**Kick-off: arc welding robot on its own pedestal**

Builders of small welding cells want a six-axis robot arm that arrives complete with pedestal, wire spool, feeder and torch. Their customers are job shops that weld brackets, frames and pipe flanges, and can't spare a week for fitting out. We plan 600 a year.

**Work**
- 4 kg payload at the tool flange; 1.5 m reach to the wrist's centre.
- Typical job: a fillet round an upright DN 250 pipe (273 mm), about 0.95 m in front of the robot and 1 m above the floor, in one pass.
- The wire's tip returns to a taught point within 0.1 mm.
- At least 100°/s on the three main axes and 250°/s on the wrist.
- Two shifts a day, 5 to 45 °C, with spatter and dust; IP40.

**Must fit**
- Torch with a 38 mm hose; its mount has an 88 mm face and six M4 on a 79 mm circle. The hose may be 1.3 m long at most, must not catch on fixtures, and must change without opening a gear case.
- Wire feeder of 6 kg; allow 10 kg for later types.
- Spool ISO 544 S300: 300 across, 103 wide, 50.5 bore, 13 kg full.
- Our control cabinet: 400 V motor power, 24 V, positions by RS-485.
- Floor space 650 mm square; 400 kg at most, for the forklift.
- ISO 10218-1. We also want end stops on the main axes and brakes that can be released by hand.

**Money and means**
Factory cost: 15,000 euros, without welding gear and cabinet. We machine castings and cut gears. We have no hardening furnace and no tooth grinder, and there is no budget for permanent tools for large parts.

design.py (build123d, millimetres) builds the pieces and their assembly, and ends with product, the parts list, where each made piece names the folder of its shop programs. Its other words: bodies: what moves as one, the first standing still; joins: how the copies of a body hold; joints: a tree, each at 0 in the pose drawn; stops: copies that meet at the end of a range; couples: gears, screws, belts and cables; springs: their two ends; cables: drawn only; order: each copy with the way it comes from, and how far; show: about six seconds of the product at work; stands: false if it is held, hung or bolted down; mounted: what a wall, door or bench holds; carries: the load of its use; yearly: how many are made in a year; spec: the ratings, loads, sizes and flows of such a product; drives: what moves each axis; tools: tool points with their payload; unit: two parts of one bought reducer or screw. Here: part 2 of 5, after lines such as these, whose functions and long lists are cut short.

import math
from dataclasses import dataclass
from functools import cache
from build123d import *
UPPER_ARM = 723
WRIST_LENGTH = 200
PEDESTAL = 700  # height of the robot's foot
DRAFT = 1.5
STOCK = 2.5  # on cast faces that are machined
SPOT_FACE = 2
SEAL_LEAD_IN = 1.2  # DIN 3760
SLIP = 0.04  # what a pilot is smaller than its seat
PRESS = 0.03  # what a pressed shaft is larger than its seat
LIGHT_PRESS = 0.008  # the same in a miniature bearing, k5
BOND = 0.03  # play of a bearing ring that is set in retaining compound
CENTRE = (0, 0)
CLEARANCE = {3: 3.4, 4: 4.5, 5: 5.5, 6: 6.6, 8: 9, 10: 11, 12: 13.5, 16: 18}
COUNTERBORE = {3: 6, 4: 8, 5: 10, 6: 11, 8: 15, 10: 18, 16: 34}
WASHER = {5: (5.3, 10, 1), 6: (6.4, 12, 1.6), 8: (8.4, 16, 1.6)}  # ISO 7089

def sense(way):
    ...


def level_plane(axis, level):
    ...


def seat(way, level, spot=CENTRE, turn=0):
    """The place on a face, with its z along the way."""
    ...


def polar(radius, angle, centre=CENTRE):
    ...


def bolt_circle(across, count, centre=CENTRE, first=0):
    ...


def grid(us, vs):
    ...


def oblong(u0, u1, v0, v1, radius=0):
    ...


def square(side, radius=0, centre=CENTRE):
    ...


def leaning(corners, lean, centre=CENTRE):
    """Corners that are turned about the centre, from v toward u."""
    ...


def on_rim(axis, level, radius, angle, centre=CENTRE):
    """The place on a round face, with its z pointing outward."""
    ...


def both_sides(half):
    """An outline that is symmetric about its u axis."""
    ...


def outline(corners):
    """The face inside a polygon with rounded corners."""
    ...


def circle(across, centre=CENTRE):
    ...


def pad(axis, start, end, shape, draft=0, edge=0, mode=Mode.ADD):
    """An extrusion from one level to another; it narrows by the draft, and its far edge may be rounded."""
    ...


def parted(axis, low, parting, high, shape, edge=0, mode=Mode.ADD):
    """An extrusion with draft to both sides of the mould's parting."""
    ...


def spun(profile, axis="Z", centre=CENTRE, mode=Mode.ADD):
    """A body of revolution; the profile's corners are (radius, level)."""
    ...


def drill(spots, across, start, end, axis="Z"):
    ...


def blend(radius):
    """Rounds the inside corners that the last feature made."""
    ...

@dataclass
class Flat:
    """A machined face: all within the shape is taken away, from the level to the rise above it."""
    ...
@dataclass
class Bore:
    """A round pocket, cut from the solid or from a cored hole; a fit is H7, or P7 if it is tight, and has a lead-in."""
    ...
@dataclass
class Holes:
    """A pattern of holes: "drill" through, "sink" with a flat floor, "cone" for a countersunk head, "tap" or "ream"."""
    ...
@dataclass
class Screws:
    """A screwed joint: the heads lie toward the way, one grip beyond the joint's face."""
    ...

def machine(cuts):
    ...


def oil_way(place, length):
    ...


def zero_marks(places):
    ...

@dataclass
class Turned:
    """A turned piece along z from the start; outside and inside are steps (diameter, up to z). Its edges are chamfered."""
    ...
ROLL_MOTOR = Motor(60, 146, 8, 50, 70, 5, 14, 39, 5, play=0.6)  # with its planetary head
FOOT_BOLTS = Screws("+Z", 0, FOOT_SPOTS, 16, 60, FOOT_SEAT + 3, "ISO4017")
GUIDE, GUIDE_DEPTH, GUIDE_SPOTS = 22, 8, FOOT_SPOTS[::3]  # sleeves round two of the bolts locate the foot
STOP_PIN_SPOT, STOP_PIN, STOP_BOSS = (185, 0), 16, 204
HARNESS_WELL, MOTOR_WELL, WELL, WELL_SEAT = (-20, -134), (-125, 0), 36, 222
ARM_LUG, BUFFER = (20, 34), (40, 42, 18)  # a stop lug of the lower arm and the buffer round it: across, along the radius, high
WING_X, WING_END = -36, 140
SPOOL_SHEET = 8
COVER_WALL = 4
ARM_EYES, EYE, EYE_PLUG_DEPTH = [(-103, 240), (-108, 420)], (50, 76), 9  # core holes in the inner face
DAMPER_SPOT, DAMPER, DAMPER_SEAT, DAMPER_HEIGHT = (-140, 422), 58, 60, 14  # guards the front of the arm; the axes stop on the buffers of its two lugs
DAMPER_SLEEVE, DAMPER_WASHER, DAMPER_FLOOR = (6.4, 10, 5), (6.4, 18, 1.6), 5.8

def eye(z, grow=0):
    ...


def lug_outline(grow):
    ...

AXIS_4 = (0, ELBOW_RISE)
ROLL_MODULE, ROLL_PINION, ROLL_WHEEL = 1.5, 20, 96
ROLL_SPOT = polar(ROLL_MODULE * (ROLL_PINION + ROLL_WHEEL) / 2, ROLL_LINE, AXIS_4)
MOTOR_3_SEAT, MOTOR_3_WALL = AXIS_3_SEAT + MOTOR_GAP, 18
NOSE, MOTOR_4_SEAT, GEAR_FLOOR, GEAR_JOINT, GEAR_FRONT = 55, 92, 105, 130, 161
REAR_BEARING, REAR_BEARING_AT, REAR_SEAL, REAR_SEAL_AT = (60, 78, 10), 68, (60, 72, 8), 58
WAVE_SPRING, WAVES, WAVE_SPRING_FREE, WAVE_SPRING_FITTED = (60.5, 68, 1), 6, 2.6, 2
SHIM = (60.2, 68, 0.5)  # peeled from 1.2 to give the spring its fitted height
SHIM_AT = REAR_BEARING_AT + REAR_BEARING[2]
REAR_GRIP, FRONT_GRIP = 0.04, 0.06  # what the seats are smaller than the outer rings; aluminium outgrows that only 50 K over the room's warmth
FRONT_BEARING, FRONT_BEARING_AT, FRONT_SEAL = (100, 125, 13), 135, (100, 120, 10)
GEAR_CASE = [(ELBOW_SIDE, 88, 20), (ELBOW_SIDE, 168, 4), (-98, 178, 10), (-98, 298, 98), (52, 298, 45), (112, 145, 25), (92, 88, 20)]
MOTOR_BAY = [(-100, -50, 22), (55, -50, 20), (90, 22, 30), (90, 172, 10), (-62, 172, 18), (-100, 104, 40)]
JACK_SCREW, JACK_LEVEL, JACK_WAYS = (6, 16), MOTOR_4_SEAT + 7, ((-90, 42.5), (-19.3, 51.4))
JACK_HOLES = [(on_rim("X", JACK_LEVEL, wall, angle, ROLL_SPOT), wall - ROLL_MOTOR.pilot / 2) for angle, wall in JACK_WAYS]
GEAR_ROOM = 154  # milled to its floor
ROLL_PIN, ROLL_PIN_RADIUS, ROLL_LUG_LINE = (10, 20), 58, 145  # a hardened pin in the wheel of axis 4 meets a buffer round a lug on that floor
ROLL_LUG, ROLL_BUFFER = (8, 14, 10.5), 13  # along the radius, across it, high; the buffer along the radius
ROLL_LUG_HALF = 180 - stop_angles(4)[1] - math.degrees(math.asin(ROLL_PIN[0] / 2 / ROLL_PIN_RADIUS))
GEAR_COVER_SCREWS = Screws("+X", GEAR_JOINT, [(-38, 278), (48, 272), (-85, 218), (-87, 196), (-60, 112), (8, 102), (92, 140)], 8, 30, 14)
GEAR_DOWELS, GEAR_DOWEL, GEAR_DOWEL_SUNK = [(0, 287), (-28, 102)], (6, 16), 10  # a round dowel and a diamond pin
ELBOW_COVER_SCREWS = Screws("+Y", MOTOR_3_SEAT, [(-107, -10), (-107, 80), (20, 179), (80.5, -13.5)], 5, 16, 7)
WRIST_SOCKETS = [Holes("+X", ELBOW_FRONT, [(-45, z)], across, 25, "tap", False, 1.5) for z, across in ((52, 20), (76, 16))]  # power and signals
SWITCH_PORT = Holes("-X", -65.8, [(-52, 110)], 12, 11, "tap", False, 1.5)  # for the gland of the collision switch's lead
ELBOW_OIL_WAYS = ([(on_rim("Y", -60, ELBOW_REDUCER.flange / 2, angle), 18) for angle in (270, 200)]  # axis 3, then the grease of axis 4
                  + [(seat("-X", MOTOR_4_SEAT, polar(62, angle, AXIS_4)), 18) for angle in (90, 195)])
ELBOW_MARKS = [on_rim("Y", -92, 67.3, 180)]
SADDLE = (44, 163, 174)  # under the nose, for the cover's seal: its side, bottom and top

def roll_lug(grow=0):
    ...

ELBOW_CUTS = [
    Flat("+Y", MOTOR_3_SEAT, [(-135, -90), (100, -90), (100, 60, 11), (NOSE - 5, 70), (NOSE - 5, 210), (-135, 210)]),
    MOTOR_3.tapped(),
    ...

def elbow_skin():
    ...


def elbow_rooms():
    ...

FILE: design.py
def make_elbow_housing():
    with BuildPart() as housing:
        add(elbow_skin())
        add(elbow_rooms(), mode=Mode.SUBTRACT)
        machine([*ELBOW_CUTS, SWITCH_PORT, *WRIST_SOCKETS])
        for place, length in ELBOW_OIL_WAYS:
            oil_way(place, length)
        add([place * pad("Z", 1, -length - 1, circle(JACK_SCREW[0]), mode=Mode.PRIVATE) for place, length in JACK_HOLES], mode=Mode.SUBTRACT)
        zero_marks(ELBOW_MARKS)
    return housing.part


GEAR_ROOF = 133.5
GEAR_COVER_MARKS = [on_rim("X", 137, 97.8, 150, AXIS_4)]
GEAR_COVER_CUTS = [
    Flat("-X", GEAR_JOINT, oblong(-170, 180, 20, 370)),
    Bore("-X", GEAR_JOINT, AXIS_4, GEAR_ROOM - 4, GEAR_ROOF - GEAR_JOINT, 112, False),
    Bore("-X", GEAR_ROOF, AXIS_4, FRONT_BEARING[1], FRONT_BEARING_AT + FRONT_BEARING[2] - GEAR_ROOF, 112, tight=FRONT_GRIP),
    Bore("-X", FRONT_BEARING_AT + FRONT_BEARING[2], AXIS_4, 117, 4, 112, False),
    Bore("+X", GEAR_FRONT, AXIS_4, FRONT_SEAL[1], FRONT_SEAL[2] + SEAL_LEAD_IN, 112, lead=SEAL_LEAD_IN),
    Bore("-X", GEAR_JOINT, ROLL_SPOT, 37, GEAR_ROOF - GEAR_JOINT, fit=False),
    Bore("-X", GEAR_ROOF, ROLL_SPOT, 24, 6.5, fit=False),
    GEAR_COVER_SCREWS.clear(2),
    Holes("-X", GEAR_JOINT, GEAR_DOWELS, GEAR_DOWEL[0], 7, "ream"),
    GEAR_COVER_SCREWS.sunk(3),
    Holes("+X", GEAR_FRONT, [(0, 277)], 5, 8, "sink"),  # small hole between the top screws
]


@cache
def gear_cover_skin():
    rim = GEAR_COVER_SCREWS.head + SPOT_FACE
    with BuildPart() as crown:
        spun([(0, rim - 4), (96, rim - 4), (93, rim + 8, 6), (74, GEAR_FRONT, 4), (0, GEAR_FRONT)], "X", AXIS_4)
        pad("X", GEAR_JOINT - STOCK, GEAR_FRONT + 1, GEAR_CASE, 5, mode=Mode.INTERSECT)
        for spot in GEAR_COVER_SCREWS.spots:  # scallops round the screw heads
            spun([(0, rim - 5), (10, rim - 5), (15, GEAR_FRONT + 1), (0, GEAR_FRONT + 1)], "X", spot, Mode.SUBTRACT)
    with BuildPart() as skin:
        pad("X", GEAR_JOINT - STOCK, rim, GEAR_CASE, DRAFT, 2)
        add(crown.part)
        spun([(0, GEAR_JOINT - 4), (56, GEAR_JOINT - 4), (58, GEAR_FRONT + 1), (0, GEAR_FRONT + 1)], "X", AXIS_4, Mode.SUBTRACT)
    return skin.part


def make_gear_cover():
    with BuildPart() as cover:
        add(gear_cover_skin())
        machine(GEAR_COVER_CUTS)
        zero_marks(GEAR_COVER_MARKS)
    return cover.part


COVER_SIDE, COVER_KNEE, COVER_BULGE, COVER_BOSS = 130, 146, 168, (-20, 116)
ELBOW_COVER_CUTS = [Flat("-Y", MOTOR_3_SEAT, oblong(-180, 160, -120, 250)), ELBOW_COVER_SCREWS.clear()]
SEAL_STRIP, SEAL_ROOM = (10, 10), 6.5  # foam between the cover's edge and the gear case: thick and wide, and the gap into which it is squeezed
MOTOR_4_EDGE = (ROLL_SPOT[0] + ROLL_MOTOR.side / 2, ROLL_SPOT[1] - ROLL_MOTOR.side / 2)


def round_saddle(gap):
    """What stands through the cover's roof, with a gap round it."""
    return [(NOSE - gap, -40), (NOSE - gap, SADDLE[0] + gap, gap), (100, SADDLE[0] + gap), (100, -40)]


def round_motor_4(gap, top):
    """What stands through the cover's front."""
    return [(-40, MOTOR_4_EDGE[1] - gap), (MOTOR_4_EDGE[0] + gap, MOTOR_4_EDGE[1] - gap, gap + ROLL_MOTOR.side / 10), (MOTOR_4_EDGE[0] + gap, top), (-40, top)]


def elbow_cover_body(inset, rim):
    with BuildSketch() as bay:
        add(outline(MOTOR_BAY))
        if inset:
            offset(amount=-inset)
    with BuildPart() as body:
        pad("Y", rim, COVER_SIDE - inset, bay.face(), 1, 6.5 - inset)
        bulge = oblong(-88 + inset, 54 - inset, -46 + inset, 58 - inset, 16 - inset)
        crown = oblong(-62 + inset, 46 - inset, -34 + inset, 46 - inset, 12 - inset)
        pad("Y", COVER_KNEE - inset / 2, COVER_SIDE - 12, bulge, -1)  # bulge over motor 3
        if not inset:
            blend(3)
        loft([level_plane("Y", COVER_KNEE - inset / 2) * outline(bulge), level_plane("Y", COVER_BULGE - inset) * outline(crown)])
    return body.part


@cache
def elbow_cover_skin():
    with BuildPart() as skin:
        add(elbow_cover_body(0, MOTOR_3_SEAT - STOCK))
        pad("Y", COVER_SIDE - 2, COVER_SIDE + 8, circle(36, COVER_BOSS), 10, 2)
        blend(3)
        for spot in ELBOW_COVER_SCREWS.spots:
            pad("Y", MOTOR_3_SEAT - STOCK, ELBOW_COVER_SCREWS.head, circle(20, spot), 3)
    return skin.part


@cache
def elbow_cover_room():
    with BuildPart() as room:
        add(elbow_cover_body(COVER_WALL + 0.5, MOTOR_3_SEAT - STOCK - 2))
        pad("X", MOTOR_4_SEAT - SEAL_ROOM, 100, round_motor_4(SEAL_ROOM, 185))
        pad("X", MOTOR_4_SEAT - 12, 100, round_motor_4(SEAL_ROOM, SADDLE[1] + 2))
        pad("Z", SADDLE[1] - 3, 185, round_saddle(SEAL_ROOM))
    return room.part


def make_elbow_cover():
    with BuildPart() as cover:
        add(elbow_cover_skin())
        add(elbow_cover_room(), mode=Mode.SUBTRACT)
        machine(ELBOW_COVER_CUTS)
    return cover.part


def make_cover_seal():
    """The strip is stuck round the saddle, and on along the back of the gear case round motor 4."""
    (thick, wide), low = SEAL_STRIP, SADDLE[1]
    with BuildPart() as strip:
        pad("X", MOTOR_4_SEAT - wide, MOTOR_4_SEAT, round_motor_4(thick, low + wide))
        pad("X", MOTOR_4_SEAT - wide, MOTOR_4_SEAT, round_motor_4(0, low + wide), mode=Mode.SUBTRACT)
        pad("Z", low, low + wide, oblong(MOTOR_4_SEAT - thick, MOTOR_4_SEAT, SADDLE[0], MOTOR_4_EDGE[0] + thick))
        pad("Z", low, low + wide, round_saddle(thick))
        pad("Z", low, low + wide, round_saddle(0), mode=Mode.SUBTRACT)
        pad("Z", 0, 200, oblong(0, MOTOR_4_SEAT, MOTOR_3_SEAT, COVER_SIDE), mode=Mode.INTERSECT)
    return strip.part


# ---------------------------------------------------------------- upper arm

ROOT_BACK, SHAFT_END, ROOT_FRONT, BEAM_END = 165, 200, 285, 582
BEAM_INNER, BEAM_JOINT, BEAM_OUTER = 32, 84, 116
HOSE_BORE, SHAFT_PILOT = 52, 96
WRIST = (UPPER_ARM, 0)
WRIST_BARREL = 96
# Along the arm: radius about the hose, half the height at the covers.
BEAM_ROWS = [(ROOT_BACK - STOCK, 70, 62), (ROOT_FRONT, 59, 55), (400, 51, 50), (490, 49, 49), (BEAM_END - 4, 49, 49)]
COVER_SEAM, SEAM_GAP = 352, 2
BELT_PITCH, BELT_TEETH, BELT_WIDTH, MOTOR_PULLEY, WRIST_PULLEY = 3, 165, 9, 40, 44  # HTD 3M
BELT_FREE = BELT_PITCH * (BELT_TEETH - (MOTOR_PULLEY + WRIST_PULLEY) / 2) / 4
BELT_CENTRES = BELT_FREE + math.sqrt(BELT_FREE**2 - (BELT_PITCH * (WRIST_PULLEY - MOTOR_PULLEY) / math.pi) ** 2 / 8)
WRIST_MOTOR, WRIST_MOTOR_Z, WRIST_MOTOR_SEAT = 40, 21, 40
BELT_SLANT = math.degrees(math.asin(WRIST_MOTOR_Z / BELT_CENTRES))
WRIST_MOTOR_SPOTS = [polar(BELT_CENTRES, 180 + side * BELT_SLANT, WRIST) for side in (-1, 1)]
WRIST_MOTOR_FEET = grid((-42, 6), (-11, 11))
BELT_TAKE_UP = 2  # each way
ROOT_RADIUS, ROOT_ANGLES = 39, range(60, 301, 40)
ROOT_SCREWS = Screws("+X", SHAFT_END, [polar(ROOT_RADIUS, a) for a in ROOT_ANGLES], 8, 100, ROOT_FRONT - SPOT_FACE + WASHER[8][2] - SHAFT_END)
ROOT_SPOT_FACE = 22  # as thick as a cutter must be that reaches past the beam
WRIST_SCREWS = Screws("+X", BEAM_END, grid((42, 74), (-55.5, 55.5)), 5, 25, 11)
WRIST_FLANGE = 63  # half its height
WRIST_DOWELS, WRIST_DOWEL, WRIST_DOWEL_SUNK = grid((58,), (-54.5, 54.5)), (5, 12), 7  # a round dowel and a diamond pin
WRIST_MOTOR_SCREWS = Screws("-Y", WRIST_MOTOR_SEAT, [(x + u, z + v) for x, z in WRIST_MOTOR_SPOTS for u, v in WRIST_MOTOR_FEET], 4, 16, WRIST_MOTOR_SEAT - BEAM_INNER, "ISO7380")
ARM_COVER_SCREWS = Screws("+Y", BEAM_JOINT, grid((176,), (-50, 50)) + grid((340,), (-42, 42)), 4, 35, 26)
BELT_COVER_SCREWS = Screws("+Y", BEAM_JOINT, grid((364,), (-41, 41)), 4, 35, 26)
WRIST_CAP_SCREWS = Screws("+Y", BEAM_JOINT, grid((630,), (-40, 40)) + [polar(41, a, WRIST) for a in (-60, 60)], 4, 35, 26)
ARM_PORT, ARM_PORT_BORE = Plane((205, 61, -61.4), z_dir=(0.063, 0.069, -1)).location, 28  # square to the root's sloping wall; the motors' plugs pass it one by one
ROOT_DOWEL, ROOT_DOWEL_SPOT = (6, 16), (ROOT_RADIUS, 0)
ARM_CLIP_SCREW = Screws("+Y", 60, [(275, 16)], 5, 10, 2, "ISO7380")  # grips the wrist cable inside the arm
UPPER_ARM_MARKS = [on_rim("X", 175, 70.6, 150), seat("+X", ROOT_FRONT, polar(52.5, 180))]
UPPER_ARM_CUTS = [
    Flat("+Y", BEAM_JOINT, oblong(100, 650, -130, 130)),
    Flat("+Y", WRIST_MOTOR_SEAT, oblong(480, 563, -42.5, 42.5, 6)),
    ARM_COVER_SCREWS.tapped(),
    BELT_COVER_SCREWS.tapped(),
    ARM_CLIP_SCREW.tapped(),
    *[Flat("-Y", WRIST_MOTOR_SEAT + 1, oblong(x - BELT_TAKE_UP - 2.25, x + BELT_TAKE_UP + 2.25, z - 2.25, z + 2.25, 2.2), WRIST_MOTOR_SEAT - BEAM_INNER + 1) for x, z in WRIST_MOTOR_SCREWS.spots],
    Flat("-X", ROOT_BACK, square(300)),
    Bore("-X", ROOT_BACK, CENTRE, SHAFT_PILOT, SHAFT_END - ROOT_BACK, HOSE_BORE + 2),
    ROOT_SCREWS.clear(),
    Holes("-X", SHAFT_END, [ROOT_DOWEL_SPOT], ROOT_DOWEL[0], ROOT_DOWEL[1] / 2 + 1, "ream"),
    Flat("+X", BEAM_END, oblong(-30, 150, -125, 125)),
    ROOT_SCREWS.spot_faced(ROOT_SPOT_FACE),
    WRIST_SCREWS.tapped(15),
    Holes("+X", BEAM_END, WRIST_DOWELS, WRIST_DOWEL[0], WRIST_DOWEL_SUNK, "ream"),
]


@cache
def upper_arm_skin():
    rim = BEAM_JOINT + STOCK
    with BuildPart() as skin:
        loft([level_plane("X", x) * outline(both_sides([(-r, r + (r - h) * 0.6, r * 0.92), (rim, h)])) for x, r, h in BEAM_ROWS])
        pad("Z", -90, 90, [(ROOT_FRONT, -100), (ROOT_FRONT, BEAM_INNER, 44), (650, BEAM_INNER), (650, -100)], mode=Mode.SUBTRACT)  # the hose's open bay
        fillet([e for e in skin.edges(Select.NEW) if e.center().X < BEAM_END - 10], 6)
        pad("X", BEAM_END + STOCK, BEAM_END - 14, oblong(BEAM_INNER, rim, -WRIST_FLANGE, WRIST_FLANGE, 6), edge=2)
    return skin.part


@cache
def upper_arm_rooms():
    top = BEAM_JOINT + 8
    with BuildPart() as rooms:
        pad("Y", top, BEAM_INNER + 6, both_sides([(172, 55, 6), (ROOT_FRONT, 49), (400, 44), (564, 43.5, 6)]), edge=3)
        pad("X", ROOT_BACK, ROOT_FRONT + 8, circle(112), mode=Mode.SUBTRACT)
        pad("Y", BEAM_INNER, WRIST_MOTOR_SEAT + STOCK, oblong(486, 570, -50, 50), mode=Mode.SUBTRACT)  # bed of the wrist motors
        for x, z in ARM_COVER_SCREWS.spots + BELT_COVER_SCREWS.spots:
            pad("Y", BEAM_INNER, top, square(26, 6, (x, z + math.copysign(6, z))), mode=Mode.SUBTRACT)
        pad("Y", BEAM_INNER, BEAM_JOINT + STOCK, oblong(COVER_SEAM - 4, COVER_SEAM + 4, -50, 50), mode=Mode.SUBTRACT)  # rib that shuts the covers' seam
        pad("X", COVER_SEAM - 6, COVER_SEAM + 6, oblong(52, 79, -22, 22, 6))
        pad("Y", BEAM_INNER, ARM_CLIP_SCREW.face, square(18, 4, ARM_CLIP_SCREW.spots[0]), mode=Mode.SUBTRACT)
        pad("X", ROOT_BACK - 8, ROOT_FRONT + 50, circle(HOSE_BORE + 2))
        for angle in (*ROOT_ANGLES[:2], *ROOT_ANGLES[-2:]):  # bays for the screws in the beam's fillet
            half = ROOT_SPOT_FACE / 2 + 0.3
            pad("X", ROOT_FRONT, ROOT_FRONT + 50, leaning(oblong(0, ROOT_RADIUS + half, -half, half, half - 0.1), -angle))
    return rooms.part


def make_upper_arm():
    with BuildPart() as arm:
        add(upper_arm_skin())
        add(upper_arm_rooms(), mode=Mode.SUBTRACT)
        machine(UPPER_ARM_CUTS)
        with Locations(ARM_PORT):
            Cylinder(ARM_PORT_BORE / 2, 22, mode=Mode.SUBTRACT)
        zero_marks(UPPER_ARM_MARKS)
    return arm.part


def side_cover_plan(front, inset):
    r = WRIST_BARREL / 2 - inset
    if front:
        return both_sides([(COVER_SEAM + SEAM_GAP / 2 + inset, 52 - inset, 10 - inset), (420, 49 - inset, 400), (UPPER_ARM + r, r, r - 0.5)])
    return both_sides([(ROOT_BACK + inset, 62 - inset, 12 - inset), (COVER_SEAM - SEAM_GAP / 2 - inset, 52 - inset, 10 - inset)])


@cache
def side_cover_skin(front):
    with BuildPart() as skin:
        pad("Y", BEAM_JOINT - STOCK, BEAM_OUTER, side_cover_plan(front, 0), 2, 7)
        if front:
            pad("Y", BEAM_OUTER - 1, BEAM_OUTER + 3, circle(52, WRIST), 25, 1)  # round cap over the end of axis 5
        else:
            pad("Y", BEAM_OUTER - 1, BEAM_OUTER + 1.5, oblong(232, 292, -18, 18, 5), 25)  # land for a label
    return skin.part

@cache
def side_cover_room(front):
    with BuildPart() as room:
        pad("Y", BEAM_JOINT - STOCK - 2, BEAM_OUTER - COVER_WALL, side_cover_plan(front, COVER_WALL), 2, 3)
        if front:
            pad("Y", BEAM_OUTER - COVER_WALL - 1, BEAM_OUTER - 1, circle(40, WRIST), 25)
        for x, z in BELT_COVER_SCREWS.spots + WRIST_CAP_SCREWS.spots if front else ARM_COVER_SCREWS.spots:
            corner = -3 if x < 200 or COVER_SEAM < x < 400 else 3 * (x < COVER_SEAM)
            pad("Y", BEAM_JOINT - 10, BEAM_OUTER, square(18, 6, (x + corner, z + math.copysign(3, z))), mode=Mode.SUBTRACT)
    return room.part


ARM_COVER_CUTS = [Flat("-Y", BEAM_JOINT, oblong(100, 420, -130, 130)), ARM_COVER_SCREWS.clear(8), ARM_COVER_SCREWS.sunk(7)]
BELT_COVER_CUTS = [Flat("-Y", BEAM_JOINT, oblong(290, 840, -120, 120)), BELT_COVER_SCREWS.clear(8), WRIST_CAP_SCREWS.clear(8), BELT_COVER_SCREWS.sunk(7), WRIST_CAP_SCREWS.sunk(7)]


def make_arm_cover():
    with BuildPart() as cover:
        add(side_cover_skin(False))
        add(side_cover_room(False), mode=Mode.SUBTRACT)
        machine(ARM_COVER_CUTS)
    return cover.part


def make_belt_cover():
    with BuildPart() as cover:
        add(side_cover_skin(True))
        add(side_cover_room(True), mode=Mode.SUBTRACT)
        machine(BELT_COVER_CUTS)
    return cover.part


# ---------------------------------------------------------------- wrist

WAVE_FLANGE, WAVE_BODY, WAVE_OUTPUT, WAVE_INPUT, WAVE_BORE, WAVE_RATIO = 86, 70, 62, 36, 21, 80
WAVE_FACE, WRIST_FACE, WAVE_SEAT, WAVE_END = 52, 56, 68, 85
WAVE_SCREWS = Screws("-Y", WAVE_SEAT, bolt_circle(79, 12, WRIST, 15), 3, 16, 8)
PEG, PEG_SPOT, PEG_END, PEG_BUFFER = 14, (UPPER_ARM - 71, 0), 42, (20, 12)  # the flanks of the tilt arm meet its buffer
WRIST_MARKS = [on_rim("Y", 74, 49.3, 270, WRIST)]
WRIST_SEATS = [Flat("+X", WRIST_SCREWS.washer_seat, oblong(BEAM_INNER - 2, BEAM_JOINT + 4, *sorted((side * 49.5, side * (WRIST_FLANGE + 2))))) for side in (-1, 1)]
WRIST_CUTS = [
    Flat("+Y", BEAM_JOINT, oblong(520, 840, -125, 125)),
    WRIST_CAP_SCREWS.tapped(),
    Flat("-Y", WRIST_FACE, circle(WRIST_BARREL + 8, WRIST)),
    Bore("-Y", WRIST_FACE, WRIST, WAVE_FLANGE + 1, WAVE_SEAT - WRIST_FACE, 64, False),
    Bore("-Y", WAVE_SEAT, WRIST, WAVE_BODY, BEAM_JOINT - WAVE_SEAT, 64),
    WAVE_SCREWS.tapped(),
    Flat("-X", BEAM_END, oblong(-30, 150, -125, 125)),
    WRIST_SCREWS.clear(SPOT_FACE),
    Holes("-X", BEAM_END, WRIST_DOWELS, WRIST_DOWEL[0], 6, "ream"),
]


@cache
def wrist_skin():
    rim, r = BEAM_JOINT + STOCK, WRIST_BARREL / 2
    with BuildPart() as skin:
        pad("Y", rim, BEAM_INNER + 1, oblong(BEAM_END + 2, UPPER_ARM - 6, -r + 0.6, r - 0.6), DRAFT)
        pad("Z", -60, 60, [(594, 20), (594, BEAM_INNER), (616, WRIST_FACE + 1, 14), (740, WRIST_FACE + 1), (740, 20)], mode=Mode.SUBTRACT)  # room for the tilt arm's swing
        fillet([e for e in skin.edges(Select.NEW) if abs(e.center().Z) > 40], 4)
        pad("Y", rim, WRIST_FACE - STOCK, circle(WRIST_BARREL + 1, WRIST), 1)
        blend(3)
        pad("Y", rim, WAVE_SEAT, circle(WRIST_BARREL + 3, WRIST), 1)  # band round the reducer's seat
        pad("X", BEAM_END - STOCK, WRIST_SCREWS.washer_seat + SPOT_FACE, oblong(BEAM_INNER, rim, -WRIST_FLANGE, WRIST_FLANGE, 6), edge=1.5)
        pad("Y", PEG_END, WRIST_FACE + 2, circle(PEG, PEG_SPOT), -1)  # stop of axis 5
        blend(2)
    return skin.part


@cache
def wrist_rooms():
    with BuildPart() as rooms:
        pad("Y", BEAM_JOINT + 8, WRIST_FACE + 8, oblong(598, 674, -33, 33, 8), 2, 3)
        pad("Y", BEAM_JOINT + 8, WRIST_FACE - 14, circle(66, WRIST), 1)
    return rooms.part


def make_wrist_housing():
    with BuildPart() as housing:
        add(wrist_skin())
        add(wrist_rooms(), mode=Mode.SUBTRACT)
        machine(WRIST_CUTS + WRIST_SEATS)
        zero_marks(WRIST_MARKS)
    return housing.part


SPIN_MODULE, SPIN_PINION, SPIN_WHEEL, MITRE_TEETH, MITRE_BACK = 1, 17, 63, 20, 20
PINION_SPOT = (SPIN_MODULE * (SPIN_PINION + SPIN_WHEEL) / 2, 0)
TILT_INNER, TILT_OUTER, TILT_BACK, TILT_END = 25, 54, -46, 125
SMALL_BEARING, PINION_BEARING = (8, 16, 5), (12, 24, 6)  # 688 and 6901
TILT_SCREWS = Screws("-Y", WAVE_FACE, [polar(25, a) for a in (50, 90, 130, 230, 270, 310)], 4, 30, 22)
LID, LID_SHEET = 80, 1.5
LID_SCREWS = Screws("-Y", TILT_INNER, bolt_circle(70, 4, first=45), 3, 8, LID_SHEET, "ISO7380")
SPINDLE_SCREWS = Screws("+X", TILT_END, [(46, 26), (34, 38), (46, -26), (34, -38)], 5, 20, 11)
SPINDLE_DOWEL = (33, 22)  # the spindle housing swings about it, within its screws' holes, to set the mesh of axis 6
TILT_DOWEL = polar(25, 155)
TILT_MARKS = [on_rim("Y", PINION_SPOT[0], 45.2, 270)]
TILT_CUTS = [
    Flat("+Y", TILT_OUTER, circle(104)),
    Bore("+Y", TILT_OUTER, CENTRE, WAVE_OUTPUT, TILT_OUTER - WAVE_FACE),
    TILT_SCREWS.clear(8),
    Holes("+Y", WAVE_FACE, [TILT_DOWEL], 4, 6, "ream"),
    Flat("-Y", TILT_INNER, circle(104)),
    Flat("-Y", WAVE_FACE + 0.5, oblong(-14, MITRE_BACK, -12.5, 12.5, 3.5), WAVE_FACE - TILT_INNER + 0.5),  # room of the mitre gears
    TILT_SCREWS.sunk(TILT_SCREWS.head - TILT_INNER),
    LID_SCREWS.tapped(),
    Flat("+X", TILT_END, oblong(-40, 120, -110, 110)),
    Holes("+X", TILT_END, [PINION_SPOT], 13, TILT_END - MITRE_BACK),
    Bore("+X", TILT_END, PINION_SPOT, PINION_BEARING[1], PINION_BEARING[2], 13),
    Bore("+X", TILT_END - PINION_BEARING[2], PINION_SPOT, 20, 1, 13, False),
    SPINDLE_SCREWS.tapped(),
    Holes("+X", TILT_END, [SPINDLE_DOWEL], 4, 6, "ream"),
    Bore("-X", TILT_BACK, PINION_SPOT, SMALL_BEARING[1], MITRE_BACK + SMALL_BEARING[2] - TILT_BACK),
]


@cache
def tilt_skin():
    with BuildPart() as skin:
        parted("Y", TILT_INNER, PINION_SPOT[0], TILT_OUTER, both_sides([(TILT_BACK, 51, 45), (102, 33, 16), (114, 44, 6), (TILT_END + 6, 44, 4)]), 3)
        pad("Y", TILT_INNER, TILT_INNER - STOCK, circle(LID + 2), 10)
        pad("Y", TILT_OUTER, TILT_OUTER + STOCK, circle(LID + 2), 10)
        pad("Z", -60, 60, [(TILT_END + STOCK - 0.5, 20), (TILT_END + STOCK, PINION_SPOT[0]), (TILT_END + STOCK - 0.5, 60), (140, 60), (140, 20)], mode=Mode.SUBTRACT)
        pad("Y", TILT_INNER + 4, TILT_INNER - 14, oblong(111, TILT_END - 1, 31, 40, 3), 3, 1)  # tab beside the hose
        for side in (-1, 1):  # pockets beside the shaft's tunnel
            pad("Y", TILT_INNER - 1, PINION_SPOT[0] - 1, [(46, side * 13, 5), (104, side * 13, 5), (104, side * 26, 5), (46, side * 32, 5)], 3, 3, Mode.SUBTRACT)
    return skin.part


def make_tilt_arm():
    with BuildPart() as arm:
        add(tilt_skin())
        machine(TILT_CUTS)
        zero_marks(TILT_MARKS)
    return arm.part


SPINDLE_HOUSING, SPINDLE_FRONT, SPINDLE_WALL = 90, 174, 132
SPINDLE_BEARING, TAIL_SEAL, NOSE_SEAL = (50, 72, 12), (45, 55, 4), (60, 70, 7)
SPINDLE_SHOULDER = SPINDLE_FRONT - 2 * SPINDLE_BEARING[2]
RETAINER_BACK, NIP = SPINDLE_FRONT + 2, 0.3  # the retainer stands off the housing by the nip, so that it clamps the outer rings
HOUSING_FRONT = RETAINER_BACK - NIP
RETAINER_SCREWS = Screws("+X", HOUSING_FRONT, bolt_circle(80, 6, first=30), 3, 12, 5 + NIP)
TAIL_SEAL_AT = TILT_END + 1.5
SPINDLE_OIL_WAYS = [(on_rim("X", 140, 45.2, angle), 18) for angle in (180, 270)]  # for grease
SPINDLE_MARKS = [on_rim("X", 158, 44.9, 210)]
SPINDLE_HOUSING_CUTS = [
    Flat("-X", TILT_END, square(230)),
    Holes("-X", TILT_END, [PINION_SPOT], 20.5, SPINDLE_SHOULDER + 2 - TILT_END, "sink"),
    SPINDLE_SCREWS.clear(SPOT_FACE),
    SPINDLE_SCREWS.spot_faced(11),
    Holes("-X", TILT_END, [SPINDLE_DOWEL], 4, 5, "ream"),
    Flat("+X", HOUSING_FRONT, square(220)),
    Bore("+X", HOUSING_FRONT, CENTRE, SPINDLE_BEARING[1], HOUSING_FRONT - SPINDLE_SHOULDER, 60),
    Bore("+X", SPINDLE_SHOULDER, CENTRE, 67, SPINDLE_SHOULDER - SPINDLE_WALL, 48, False),
    Bore("+X", SPINDLE_WALL, CENTRE, TAIL_SEAL[1], SPINDLE_WALL - TAIL_SEAL_AT, 48, lead=SEAL_LEAD_IN),
    Bore("+X", TAIL_SEAL_AT, CENTRE, 51, TAIL_SEAL_AT - TILT_END + 0.5, 48, False),
    RETAINER_SCREWS.tapped(),
]


@cache
def spindle_housing_skin():
    back = TILT_END - STOCK
    with BuildPart() as skin:
        pad("X", back, HOUSING_FRONT + STOCK, circle(SPINDLE_HOUSING + 1), 1)
        pad("X", back, SPINDLE_SCREWS.washer_seat + SPOT_FACE, both_sides([(14, 40), (36, 46, 7), (TILT_OUTER, 28, 7)]), DRAFT)
        pad("X", back, 160, circle(30, PINION_SPOT), DRAFT, 5)
        blend(2)
        spun([(0, back - 1), (24, back - 1), (24.5, SPINDLE_WALL + STOCK), (30, SPINDLE_WALL + STOCK, 2), (32, HOUSING_FRONT + 4), (0, HOUSING_FRONT + 4)], "X", mode=Mode.SUBTRACT)
    return skin.part


def make_spindle_housing():
    with BuildPart() as housing:
        add(spindle_housing_skin())
        machine(SPINDLE_HOUSING_CUTS)
        for place, length in SPINDLE_OIL_WAYS:
            oil_way(place, length)
        zero_marks(SPINDLE_MARKS)
    return housing.part


# ---------------------------------------------------------------- turned pieces and gears

# The spur gears are cut in steel that is quenched and tempered to 34 HRC.
BACKLASH = 0.02  # of each gear, in modules


def turned(size, cuts=()):
    with BuildPart() as piece:
        spun(size.profile())
        machine(cuts)
    return piece.part


def flank(module, teeth, backlash=BACKLASH):
    """Radius and half the angle of a 20 degree involute tooth, from root to tip."""
    pitch, pressure = module * teeth / 2, math.radians(20)
    base, root, tip = pitch * math.cos(pressure), pitch - 1.25 * module, pitch + module
    rows = []
    for k in range(7):
        r = root + (tip - root) * k / 6
        roll = math.acos(min(base / r, 1))
        rows.append((r, (math.pi / 2 - backlash) / teeth + math.tan(pressure) - pressure - math.tan(roll) + roll))
    return rows


def tooth_gaps(module, teeth, start, end):
    rows = [(r, 180 / teeth - math.degrees(half)) for r, half in flank(module, teeth)]
    sides = [[Vector(polar(r, side * angle)) for r, angle in rows] for side in (-1, 1)]
    beyond = Vector(rows[-1][0] + module, 0)
    rim = [Edge.make_line(sides[0][0], sides[1][0]), *(Edge.make_line(s[-1], beyond) for s in sides), *(Edge.make_spline(s) for s in sides)]
    gap = pad("Z", start, end, Face(Wire.combine(rim)[0]), mode=Mode.PRIVATE)
    add([Rot(0, 0, 360 * (k + 0.5) / teeth) * gap for k in range(teeth)], mode=Mode.SUBTRACT)


def keyway(size, width, reach):
    pad("Z", size.start, size.end, oblong(0, reach, -width / 2, width / 2), mode=Mode.SUBTRACT)


def key_seat(across, width, depth, start, end):
    return Flat("+X", across / 2 - depth, oblong(-width / 2, width / 2, start, end, width / 2), depth + 0.1)


def tip_circle(module, teeth):
    return module * (teeth + 2)


# The pin tapers more than the lug on the base, so that it bears near its root; in a crash at full speed it bends, and is renewed.
STOP_PIN_SIZE = Turned(146, [(STOP_PIN + PRESS, STOP_BOSS + 25)], edge=0.8, cones=[(146, 2, STOP_BOSS - 146)])
STOP_PIN_EYE = Holes("+Y", STOP_PIN / 2, [(0, STOP_PIN_SIZE.start + 7)], 5, STOP_PIN)  # for a puller


def make_stop_pin():
    return turned(STOP_PIN_SIZE, [STOP_PIN_EYE])


GUIDE_SLEEVE = Turned(-GUIDE_DEPTH, [(GUIDE - SLIP, GUIDE_DEPTH)], [(FOOT_BOLTS.size + 1, GUIDE_DEPTH)], 0.8)


def make_guide_sleeve():
    return turned(GUIDE_SLEEVE)


WHEEL_BACK, WHEEL_WEB, WHEEL_FRONT, WHEEL_BORE, WHEEL_DISH = 111, 117, 127, 70, 132  # the stop's buffer stands in the dish
SCISSOR_FRONT, SCISSOR_BORE = 132, 102
WHEEL_SCREWS = Screws("-Z", WHEEL_FRONT, bolt_circle(86, 6), 8, 20, WHEEL_FRONT - WHEEL_WEB, "ISO7380")
HOLLOW_SHAFT = Turned(NOSE + 1, [(REAR_BEARING[0] - 0.005, SHIM_AT + SHIM[2] + WAVE_SPRING_FITTED), (WHEEL_BORE - 1, WHEEL_WEB), (WHEEL_BORE + 0.02, WHEEL_FRONT), (SCISSOR_BORE - SLIP, SCISSOR_FRONT + 0.1),
                                 (108, FRONT_BEARING_AT), (FRONT_BEARING[0] + 0.02, ROOT_BACK - 2), (SHAFT_PILOT - SLIP, SHAFT_END)], [(HOSE_BORE, SHAFT_END)],
                      cones=[(NOSE + 1, 2, 4), (ROOT_BACK - 2, 1.8, 4)])  # the cones lead the seals' lips on
HOLLOW_SHAFT_CUTS = [Holes("+Z", SHAFT_END, ROOT_SCREWS.spots, ROOT_SCREWS.size, ROOT_SCREWS.tapped().depth, "tap"), WHEEL_SCREWS.tapped(),
                     Holes("+Z", SHAFT_END, [ROOT_DOWEL_SPOT], ROOT_DOWEL[0], ROOT_DOWEL[1] / 2, "ream")]


def make_hollow_shaft():
    return turned(HOLLOW_SHAFT, HOLLOW_SHAFT_CUTS)


ROLL_WHEEL_BLANK = Turned(WHEEL_BACK, [(tip_circle(ROLL_MODULE, ROLL_WHEEL), WHEEL_FRONT)], [(WHEEL_DISH, WHEEL_WEB), (WHEEL_BORE, WHEEL_FRONT)])
ROLL_PIN_SPOT = polar(ROLL_PIN_RADIUS, ROLL_LUG_LINE + 180)
# Four springs of 79 N turn a thin scissor wheel against the wheel with 19 N m, so that the two hold both flanks of the pinion's teeth
SCISSOR_BLANK = Turned(WHEEL_FRONT, [(tip_circle(ROLL_MODULE, ROLL_WHEEL), SCISSOR_FRONT)], [(SCISSOR_BORE, SCISSOR_FRONT)])
SCISSOR_SPRING, SCISSOR_WIRE, SCISSOR_COILS, SCISSOR_FREE, SCISSOR_FITTED = 6, 1.1, 8, 23, 18
SCISSOR_RADIUS, SCISSOR_ANGLES = 60, range(10, 360, 90)
SCISSOR_LOCK = [polar(62, 55)]  # a pin through the upper grease hole keeps the teeth in line until the pinion is in


def spring_pockets(way):
    """A spring lies half in each wheel, and bears on one with each end."""
    half, ends = SCISSOR_SPRING / 2 + 1.5, (-sense(way) * SCISSOR_FITTED / 2, sense(way) * (SCISSOR_FREE - SCISSOR_FITTED / 2))
    pocket, depth = oblong(SCISSOR_RADIUS - half, SCISSOR_RADIUS + half, *sorted(ends), 1.5), SCISSOR_SPRING / 2 + 0.1
    return [Flat(way, WHEEL_FRONT - sense(way) * depth, leaning(pocket, -angle), depth) for angle in SCISSOR_ANGLES]


ROLL_WHEEL_CUTS = [WHEEL_SCREWS.clear(), Holes("+Z", WHEEL_FRONT, [ROLL_PIN_SPOT], ROLL_PIN[0] - 0.04, WHEEL_SCREWS.grip + 1, "ream", False),
                   Holes("+Z", WHEEL_FRONT, SCISSOR_LOCK, 4, WHEEL_SCREWS.grip), *spring_pockets("+Z")]
SCISSOR_CUTS = [Holes("-Z", WHEEL_FRONT, SCISSOR_LOCK, 4, SCISSOR_FRONT - WHEEL_FRONT), *spring_pockets("-Z")]


def make_roll_wheel():
    with BuildPart() as wheel:
        spun(ROLL_WHEEL_BLANK.profile())
        machine(ROLL_WHEEL_CUTS)
        tooth_gaps(ROLL_MODULE, ROLL_WHEEL, WHEEL_BACK, WHEEL_FRONT)
    return wheel.part


def make_scissor_wheel():
    with BuildPart() as wheel:
        spun(SCISSOR_BLANK.profile())
        machine(SCISSOR_CUTS)
        tooth_gaps(ROLL_MODULE, ROLL_WHEEL, WHEEL_FRONT, SCISSOR_FRONT)
    return wheel.part


def make_scissor_spring():
    with BuildPart() as spring:
        pad("Z", 0, SCISSOR_FITTED, circle(SCISSOR_SPRING))
        drill([CENTRE], SCISSOR_SPRING - 2 * SCISSOR_WIRE, 0, SCISSOR_FITTED)
    return spring.part


ROLL_PINION_TEETH, ROLL_KEYWAY = (WHEEL_BACK - 2, SCISSOR_FRONT), (ROLL_MOTOR.key, 9.3)  # DIN 6885
ROLL_PINION_BLANK = Turned(MOTOR_4_SEAT + 5, [(25, ROLL_PINION_TEETH[0]), (tip_circle(ROLL_MODULE, ROLL_PINION), SCISSOR_FRONT)], [(ROLL_MOTOR.shaft, SCISSOR_FRONT)])


def make_roll_pinion():
    with BuildPart() as pinion:
        spun(ROLL_PINION_BLANK.profile())
        keyway(ROLL_PINION_BLANK, *ROLL_KEYWAY)
        tooth_gaps(ROLL_MODULE, ROLL_PINION, *ROLL_PINION_TEETH)
    return pinion.part


MITRE_SEAT = PINION_SPOT[0] + MITRE_BACK
QUILL_FLANGE, QUILL_SEAT, QUILL_END = (42, 3), WAVE_FACE + 4, 93
QUILL_SHIM, PINION_SHIM = (27, 41.8, 0.4), (12.1, 15, 0.2)  # peeled to bring each mitre gear to its cone point
QUILL_SCREWS = Screws("-Z", QUILL_SEAT, bolt_circle(33, 4, first=45), 3, 8, QUILL_FLANGE[1] + QUILL_SHIM[2], "ISO10642")
QUILL = Turned(QUILL_SCREWS.head, [(QUILL_FLANGE[0] - SLIP, QUILL_SEAT - QUILL_SHIM[2]), (WAVE_BORE - 1, QUILL_END)],
               [(SMALL_BEARING[1], MITRE_SEAT + SMALL_BEARING[2]), (14, QUILL_END - SMALL_BEARING[2]), (SMALL_BEARING[1] + BOND, QUILL_END)], 0.3)
QUILL_CUTS = [QUILL_SCREWS.clear_from_head(), Holes("-Z", QUILL.start, QUILL_SCREWS.spots, 6.72, 1.86, "cone")]


def make_quill():
    return turned(QUILL, QUILL_CUTS)


def make_quill_shim():
    bore, across, thick = QUILL_SHIM
    return turned(Turned(QUILL_SEAT - thick, [(across, QUILL_SEAT)], [(bore, QUILL_SEAT)], 0), [QUILL_SCREWS.clear()])


PULLEY_WIDTH, SPIN_PULLEY_AT = 12, 98
MITRE_PIN, MITRE_PIN_AT = 2.5, MITRE_BACK - 4.5
CROSS_KEY, CROSS_KEYWAY = (2, 1.2, SPIN_PULLEY_AT + 1, SPIN_PULLEY_AT + 11), (2, 5)  # DIN 6885
CROSS_SHAFT = Turned(PINION_SPOT[0] + 7.5, [(SMALL_BEARING[0] + LIGHT_PRESS, SPIN_PULLEY_AT + PULLEY_WIDTH + 2.5)], edge=0.3)
CIRCLIP_GROOVE = (7.6, SPIN_PULLEY_AT + PULLEY_WIDTH, 0.9)  # across, from, wide: DIN 471
CROSS_SHAFT_CUTS = [key_seat(SMALL_BEARING[0], *CROSS_KEY), Holes("+X", 4.2, [(0, PINION_SPOT[0] + MITRE_PIN_AT)], MITRE_PIN, 8.4)]


def make_cross_shaft():
    across, start, width = CIRCLIP_GROOVE
    with BuildPart() as shaft:
        spun(CROSS_SHAFT.profile())
        spun(oblong(across / 2, across, start, start + width), mode=Mode.SUBTRACT)
        machine(CROSS_SHAFT_CUTS)
    return shaft.part


PULLEY_SPACER = Turned(QUILL_END, [(10.5, SPIN_PULLEY_AT)], [(8.1, SPIN_PULLEY_AT)], 0.2)  # its length is fitted, and sets the cross shaft's end play


def make_pulley_spacer():
    return turned(PULLEY_SPACER)


BELT_LAND, BELT_BACK, GROOVE = 0.38, 0.8, (1.9, 1.3)  # HTD 3M


def pulley_radius(teeth):
    return BELT_PITCH * teeth / 2 / math.pi - BELT_LAND


def pulley_section(teeth):
    with BuildSketch() as section:
        Circle(pulley_radius(teeth))
        with PolarLocations(pulley_radius(teeth), teeth):
            SlotOverall(2 * GROOVE[1], GROOVE[0], mode=Mode.SUBTRACT)
    return section.face()


PULLEY_SCREWS = Screws("+Z", WAVE_END, bolt_circle(29, 6), 3, 12, 7.5)
TILT_PULLEY = Turned(WAVE_END - 2, [(2 * pulley_radius(WRIST_PULLEY) + 1, WAVE_END + PULLEY_WIDTH)], [(WAVE_INPUT, WAVE_END), (WAVE_BORE, WAVE_END + PULLEY_WIDTH)], 0.3)
TILT_PULLEY_CUTS = [PULLEY_SCREWS.sunk(PULLEY_WIDTH - PULLEY_SCREWS.grip), PULLEY_SCREWS.clear_from_head()]
SPIN_PULLEY = Turned(SPIN_PULLEY_AT, [(2 * pulley_radius(WRIST_PULLEY) + 1, SPIN_PULLEY_AT + PULLEY_WIDTH)], [(SMALL_BEARING[0] + SLIP, SPIN_PULLEY_AT + PULLEY_WIDTH)], 0.3)


def make_tilt_pulley():
    with BuildPart() as pulley:
        pad("Z", TILT_PULLEY.start, TILT_PULLEY.end, pulley_section(WRIST_PULLEY))
        spun(TILT_PULLEY.profile(), mode=Mode.INTERSECT)
        machine(TILT_PULLEY_CUTS)
    return pulley.part


def make_spin_pulley():
    with BuildPart() as pulley:
        pad("Z", SPIN_PULLEY.start, SPIN_PULLEY.end, pulley_section(WRIST_PULLEY))
        spun(SPIN_PULLEY.profile(), mode=Mode.INTERSECT)
        keyway(SPIN_PULLEY, *CROSS_KEYWAY)
    return pulley.part


PINION_TEETH, RING_TEETH = (139, 149), (140, 149)
PINION_SHAFT = Turned(7.5, [(SMALL_BEARING[0], MITRE_BACK + SMALL_BEARING[2]), (10, TILT_END - PINION_BEARING[2] - 1), (PINION_BEARING[0] + LIGHT_PRESS, TILT_END + PINION_SHIM[2]),
                            (14, PINION_TEETH[0]), (tip_circle(SPIN_MODULE, SPIN_PINION), PINION_TEETH[1])], edge=0.3)
PINION_SHAFT_CUTS = [Holes("+X", 4, [(0, MITRE_PIN_AT)], MITRE_PIN, 8)]


def make_pinion_shaft():
    with BuildPart() as shaft:
        spun(PINION_SHAFT.profile())
        machine(PINION_SHAFT_CUTS)
        tooth_gaps(SPIN_MODULE, SPIN_PINION, *PINION_TEETH)
    return shaft.part


SPINDLE_KEY, RING_KEYWAY = (3, 1.8, RING_TEETH[0] + 1, RING_TEETH[1]), (3, 26.4)  # DIN 6885
RING_GEAR = Turned(RING_TEETH[0], [(tip_circle(SPIN_MODULE, SPIN_WHEEL), RING_TEETH[1]), (57, SPINDLE_SHOULDER)], [(SPINDLE_BEARING[0], SPINDLE_SHOULDER)], 0.3)


def make_ring_gear():
    with BuildPart() as gear:
        spun(RING_GEAR.profile())
        keyway(RING_GEAR, *RING_KEYWAY)
        tooth_gaps(SPIN_MODULE, SPIN_WHEEL, *RING_TEETH)
    return gear.part


SPINDLE_BORE, SPINDLE_END, TOOL_PILOT, TOOL_PILOT_DEPTH = 42, 187, 60, 7
NUT_THREAD, NUT_PITCH, NUT_FROM, NUT_TO = 48, 1, 132, 138
SPINDLE = Turned(TILT_END, [(TAIL_SEAL[0], NUT_FROM), (NUT_THREAD, NUT_TO), (46.6, RING_TEETH[0]), (SPINDLE_BEARING[0], SPINDLE_FRONT), (NOSE_SEAL[0] - SLIP, SPINDLE_END)], [(SPINDLE_BORE, SPINDLE_END)],
                 0.4, [(TILT_END, 0.8, 3)])  # the cone leads the tail seal's lip on
FLANGE_SCREWS = Screws("+Z", SPINDLE_END, bolt_circle(52, 8), 4, 12, WRIST_LENGTH - TOOL_PILOT_DEPTH - SPINDLE_END)
FLANGE_DOWEL, FLANGE_DOWEL_AT, SPINDLE_TURN = (3, 8), (26, 22.5), -90  # size; radius and angle; the key's angle to the flange
SPINDLE_CUTS = [FLANGE_SCREWS.tapped(), key_seat(SPINDLE_BEARING[0], *SPINDLE_KEY),
                Holes("+Z", SPINDLE_END, leaning([polar(*FLANGE_DOWEL_AT)], SPINDLE_TURN), FLANGE_DOWEL[0], FLANGE_DOWEL[1] / 2, "ream")]


def make_spindle():
    return turned(SPINDLE, SPINDLE_CUTS)


LOCK_NUT = Turned(NUT_FROM + 1, [(59, RING_TEETH[0])], [(NUT_THREAD - NUT_PITCH, RING_TEETH[0])])
LOCK_NUT_CUTS = [Holes("-Z", LOCK_NUT.start, bolt_circle(53.5, 4), 2.5, 4, "sink")]  # for a pin spanner


def make_lock_nut():
    with BuildPart() as nut:
        spun(LOCK_NUT.profile())
        drill([CENTRE], NUT_THREAD, LOCK_NUT.start, LOCK_NUT.end)
        machine(LOCK_NUT_CUTS)
    return nut.part


BUSH_COLLAR = 44.4  # shut in between the spindle and the tool flange
HOSE_BUSH = Turned(TILT_END - 1, [(SPINDLE_BORE - 0.1, SPINDLE_END), (BUSH_COLLAR, SPINDLE_END + 1.5)], [(39, SPINDLE_END + 1.5)], 0.3)


def make_hose_bush():
    return turned(HOSE_BUSH)


NOSE_SEAL_AT = RETAINER_BACK + 1.5
RETAINER_FRONT = NOSE_SEAL_AT + NOSE_SEAL[2]
RETAINER = Turned(SPINDLE_FRONT, [(SPINDLE_BEARING[1] - SLIP, RETAINER_BACK), (SPINDLE_HOUSING - 1, RETAINER_FRONT)], [(66, NOSE_SEAL_AT), (NOSE_SEAL[1], RETAINER_FRONT)])
RETAINER_CUTS = [Holes("+Z", RETAINER.end, RETAINER_SCREWS.spots, CLEARANCE[3], RETAINER.end - RETAINER_BACK),
                 Holes("+Z", RETAINER.end, RETAINER_SCREWS.spots, COUNTERBORE[3], RETAINER.end - RETAINER_SCREWS.head, "sink")]


def make_bearing_retainer():
    return turned(RETAINER, RETAINER_CUTS)


ADAPTER_FACE, TORCH_MOUNT = WRIST_LENGTH + 10, 88
ADAPTER_SCREWS = Screws("+Z", WRIST_LENGTH, bolt_circle(73, 6), 5, 20, ADAPTER_FACE - WRIST_LENGTH, "ISO10642")
MOUNT_SCREWS = Screws("+Z", ADAPTER_FACE, bolt_circle(79, 6, first=30), 4, 14, 6)
TOOL_DOWEL = [polar(36.5, 16)]
TOOL_FLANGE = Turned(RETAINER.end + 0.5, [(86, WRIST_LENGTH)],
                     [(NOSE_SEAL[0], SPINDLE_END), (BUSH_COLLAR + 0.2, HOSE_BUSH.end + 0.1), (SPINDLE_BORE, FLANGE_SCREWS.head), (TOOL_PILOT, WRIST_LENGTH)], 0.3)
TOOL_FLANGE_CUTS = [FLANGE_SCREWS.clear_from_head(), ADAPTER_SCREWS.tapped(), Holes("+Z", WRIST_LENGTH, TOOL_DOWEL, 4, 6, "ream"),
                    Holes("+Z", FLANGE_SCREWS.head, [polar(*FLANGE_DOWEL_AT)], FLANGE_DOWEL[0], FLANGE_SCREWS.grip + 0.5, "ream", False)]
FLANGE_MARKS = [on_rim("Z", 192, 43, 210)]


def make_tool_flange():
    with BuildPart() as flange:
        add(turned(TOOL_FLANGE, TOOL_FLANGE_CUTS))
        zero_marks(FLANGE_MARKS)
    return flange.part


ADAPTER = Turned(WRIST_LENGTH - 2.5, [(TOOL_PILOT - SLIP, WRIST_LENGTH), (TORCH_MOUNT, ADAPTER_FACE)], [(SPINDLE_BORE, ADAPTER_FACE)])
ADAPTER_CUTS = [ADAPTER_SCREWS.clear_from_head(), Holes("+Z", ADAPTER_FACE, ADAPTER_SCREWS.spots, 11.2, 3.1, "cone"), MOUNT_SCREWS.tapped(10), Holes("+Z", ADAPTER_FACE, TOOL_DOWEL, 4.1, 10)]


def make_torch_adapter():
    return turned(ADAPTER, ADAPTER_CUTS)


SPOOL_SPOT, SPOOL_AT = (-165, 456), 189
SPOOL, SPOOL_WIDTH, SPOOL_BORE = 300, 103, 50.5  # ISO 544 S300

FELT, FELT_SQUEEZE = (70, 3), 0.4
SPRING, SPRING_WIRE, SPRING_COILS, SPRING_FREE, SPRING_FITTED = 60, 4, 3, 42, 29  # 64 N on the spool's brake
BRAKE_SHEET, BRAKE_BORE = 3, 51
FELT_AT = SPOOL_AT - FELT[1] + FELT_SQUEEZE
SPRING_AT = FELT_AT - BRAKE_SHEET - SPRING_FITTED
SPOOL_AXLE = Turned(WING_END + SPOOL_SHEET, [(FELT[0], SPRING_AT), (50, SPOOL_AT + SPOOL_WIDTH)], edge=1)
AXLE_SCREWS = Screws("-Z", SPOOL_AXLE.start, bolt_circle(32, 4, first=45), 8, 20, SPOOL_SHEET)
SPOOL_AXLE_END = Holes("+Z", SPOOL_AXLE.end, [CENTRE], 10, 26, "tap")
KEEPER_DOWEL, KEEPER_DOWEL_SPOT = (5, 12), (17, 0)  # keeps the washer from turning, so that the spool's drag never reaches the knob
KEEPER_HOLES = [(CENTRE, CLEARANCE[SPOOL_AXLE_END.across]), (KEEPER_DOWEL_SPOT, KEEPER_DOWEL[0] + 0.3)]
KEEPER_DOWEL_SEAT = Holes("+Z", SPOOL_AXLE.end, [KEEPER_DOWEL_SPOT], KEEPER_DOWEL[0], KEEPER_DOWEL[1] - BRAKE_SHEET + 0.3, "ream")
SPOOL_AXLE_CUTS = [AXLE_SCREWS.tapped(), KEEPER_DOWEL_SEAT]


def make_spool_axle():
    return turned(SPOOL_AXLE, [SPOOL_AXLE_END, *SPOOL_AXLE_CUTS])


def make_spool_keeper():
    with BuildPart() as keeper:
        pad("Z", 0, BRAKE_SHEET, circle(FELT[0]))
        for spot, across in KEEPER_HOLES:
            drill([spot], across, 0, BRAKE_SHEET)
    return keeper.part


def make_brake_felt():
    with BuildPart() as felt:
        pad("Z", 0, FELT[1], circle(FELT[0]))
        drill([CENTRE], SPOOL_BORE, 0, FELT[1])
    return felt.part


def make_brake_washer():
    with BuildPart() as washer:
        pad("Z", 0, BRAKE_SHEET, circle(FELT[0]))
        drill([CENTRE], BRAKE_BORE, 0, BRAKE_SHEET)
    return washer.part


def make_brake_spring():
    with BuildPart() as spring:
        pad("Z", 0, SPRING_FITTED, circle(SPRING))
        drill([CENTRE], SPRING - 2 * SPRING_WIRE, 0, SPRING_FITTED)
    return spring.part


def make_damper():
    with BuildPart() as damper:
        pad("Z", 0, DAMPER_HEIGHT, square(DAMPER, 8), 6, 3)
        drill([CENTRE], DAMPER_SLEEVE[1] - 0.4, 0, DAMPER_HEIGHT)  # grips the sleeve
        pad("Z", DAMPER_HEIGHT, DAMPER_FLOOR, circle(21), 5, mode=Mode.SUBTRACT)
    return damper.part


def make_stop_buffer():
    across, along, high = BUFFER
    with BuildPart() as buffer:
        pad("Z", 0, high, oblong(-across / 2, across / 2, -along / 2, along / 2, 5), 0.5, 1)
        pad("Z", 0, high, lug_outline(-0.4), -DRAFT, mode=Mode.SUBTRACT)  # stretched over its lug
    return buffer.part


def make_wrist_buffer():
    with BuildPart() as buffer:
        pad("Z", 0, PEG_BUFFER[1], circle(PEG_BUFFER[0]), 0.5, 0.5)
        pad("Z", 0, PEG_BUFFER[1], circle(PEG - 1), -1, mode=Mode.SUBTRACT)  # stretched over its peg
    return buffer.part


def make_roll_buffer():
    high, ends = ROLL_LUG[2], [polar(2 * ROLL_PIN_RADIUS, ROLL_LUG_LINE + side * ROLL_LUG_HALF, AXIS_4) for side in (-1, 1)]
    with BuildPart() as buffer:
        pad("Z", 0, high, circle(2 * ROLL_PIN_RADIUS + ROLL_BUFFER, AXIS_4), 0.5)
        pad("Z", 0, high, circle(2 * ROLL_PIN_RADIUS - ROLL_BUFFER, AXIS_4), -0.5, mode=Mode.SUBTRACT)
        pad("Z", 0, high, [AXIS_4, *ends], 0.5, mode=Mode.INTERSECT)
        pad("Z", 0, high, roll_lug(-0.3), -0.5, mode=Mode.SUBTRACT)  # stretched over its lug; the wheel shuts it in
    return buffer.part


def make_eye_plug():
    with BuildPart() as plug:
        pad("Z", 0, EYE_PLUG_DEPTH, eye(0, 0.6), 2, 1)
        pad("Z", EYE_PLUG_DEPTH, 3, eye(0, -3), 3, 1.5, Mode.SUBTRACT)
    return plug.part


HARNESS, GROMMET_COLLAR, GROMMET_WALL, GROMMET_LIP, WELL_PITCH = 12, 3, 9, 1.2, 7
TWIN_BORES = grid((-WELL_PITCH, WELL_PITCH), (0,))


def slit_grommet(hole, wall, collar, bores):
    """The hole squeezes it, so that its bores close on the cables, and its lip spreads behind the wall."""
    r, behind = hole / 2 + 0.8, GROMMET_COLLAR + wall
    with BuildPart() as grommet:
        spun([(0, 0), (collar / 2, 0), (collar / 2 - 0.2, GROMMET_COLLAR), (r, GROMMET_COLLAR), (r, behind), (r + GROMMET_LIP, behind + GROMMET_LIP), (r - 1.5, behind + 3), (0, behind + 3)])
        for spot in bores:  # each bore is slit to the rim with a knife, to take its cable
            pad("Z", 0, behind + 3, circle(HARNESS, spot), -0.7, mode=Mode.SUBTRACT)
    return grommet.part


def make_grommet():
    return slit_grommet(ARM_PORT_BORE, GROMMET_WALL, ARM_PORT_BORE + 7, [CENTRE])


def make_hood_grommet():
    return slit_grommet(WELL, COVER_WALL, WELL + 6, TWIN_BORES)


@cache
def make_well_grommet():
    return slit_grommet(WELL, GROMMET_WALL, WELL + 8, TWIN_BORES)


# ---------------------------------------------------------------- pedestal and sheet metal

PLATE, TOP_PLATE, VENT = 20, square(500, 4), 40
FLOOR_PLATE, ANCHORS, ANCHOR_HOLE = square(560, 10), grid((-235, 235), (-235, 235)), 22
TUBE, TUBE_WALL = 355.6, 8  # DN 350 pipe
SPACER = Turned(-57, [(76, 1)], edge=2)
SPACER_CUTS = [Flat("+Z", 0, square(120)), Bore("+Z", 0, CENTRE, GUIDE, GUIDE_DEPTH)]  # the four are faced to one plane and bored to their pitch after welding
SPACER_THREAD = Holes("+Z", SPACER.end, [CENTRE], FOOT_BOLTS.size, 38, "tap")
TUBE_LENGTH = PEDESTAL + SPACER.start - 2 * PLATE
GUSSET_SHEET = 15
GUSSET = [(0, 0), (70, 0), (70, 12), (26, 200), (0, 200)]


def make_floor_plate():
    with BuildPart() as plate:
        pad("Z", 0, PLATE, FLOOR_PLATE)
        drill(ANCHORS, ANCHOR_HOLE, 0, PLATE)
        drill([CENTRE], VENT, 0, PLATE)
    return plate.part


def make_top_plate():
    with BuildPart() as plate:
        pad("Z", 0, PLATE, TOP_PLATE)
    return plate.part


def make_pedestal_tube():
    with BuildPart() as tube:
        with BuildSketch():
            Circle(TUBE / 2)
            Circle(TUBE / 2 - TUBE_WALL, mode=Mode.SUBTRACT)
        extrude(amount=TUBE_LENGTH)
    return tube.part


def make_gusset():
    with BuildPart() as gusset:
        pad("Z", 0, GUSSET_SHEET, GUSSET)
    return gusset.part


def make_spacer():
    return turned(SPACER, [SPACER_THREAD, *SPACER_CUTS])


def angle_section(corner, along, across, sheet, radius):
    """The section of a right-angled bend; its legs reach along u and across v from the outer corner."""
    (u, v), tu, tv = corner, math.copysign(sheet, along), math.copysign(sheet, across)
    return [(u, v, radius + sheet), (u + along, v), (u + along, v + tv), (u + tu, v + tv, radius), (u + tu, v + across), (u, v + across)]


COIL = (210, 262)  # empty and full
INLET_SPOT, INLET_THREAD, INLET_STUD, INLET_HOLE = (SPOOL_SPOT[0] - 112, 230), 12, 32, 18  # over the coil's rear tangent
SPOOL_TOP, SPOOL_REACH, SPOOL_BEND, SPOOL_STRAP = 630, 130, 15, (INLET_SPOT[0] - 20, INLET_SPOT[0] + 20)
SPOOL_WEB = [(SPOOL_STRAP[0], 580), (SPOOL_STRAP[0], 535, 60), (-56, 246, 10), (-18, 246, 6), (-18, 342, 10), (-140, 486, 60), (SPOOL_STRAP[1], 558, 30), (SPOOL_STRAP[1], 580)]
INLET_COLLAR, INLET_WASHER = 4, (13, 24, 2.5)
INLET_BUSH = Turned(-INLET_COLLAR, [(34, 0), (INLET_HOLE - 0.3, SPOOL_SHEET / 2 - 0.2)], [(INLET_THREAD + 0.2, SPOOL_SHEET / 2 - 0.2)])  # a pair insulates the live wire's inlet from the earthed bracket
AXLE_HOLES = [(SPOOL_SPOT[0] + u, SPOOL_SPOT[1] + v) for u, v in AXLE_SCREWS.spots]
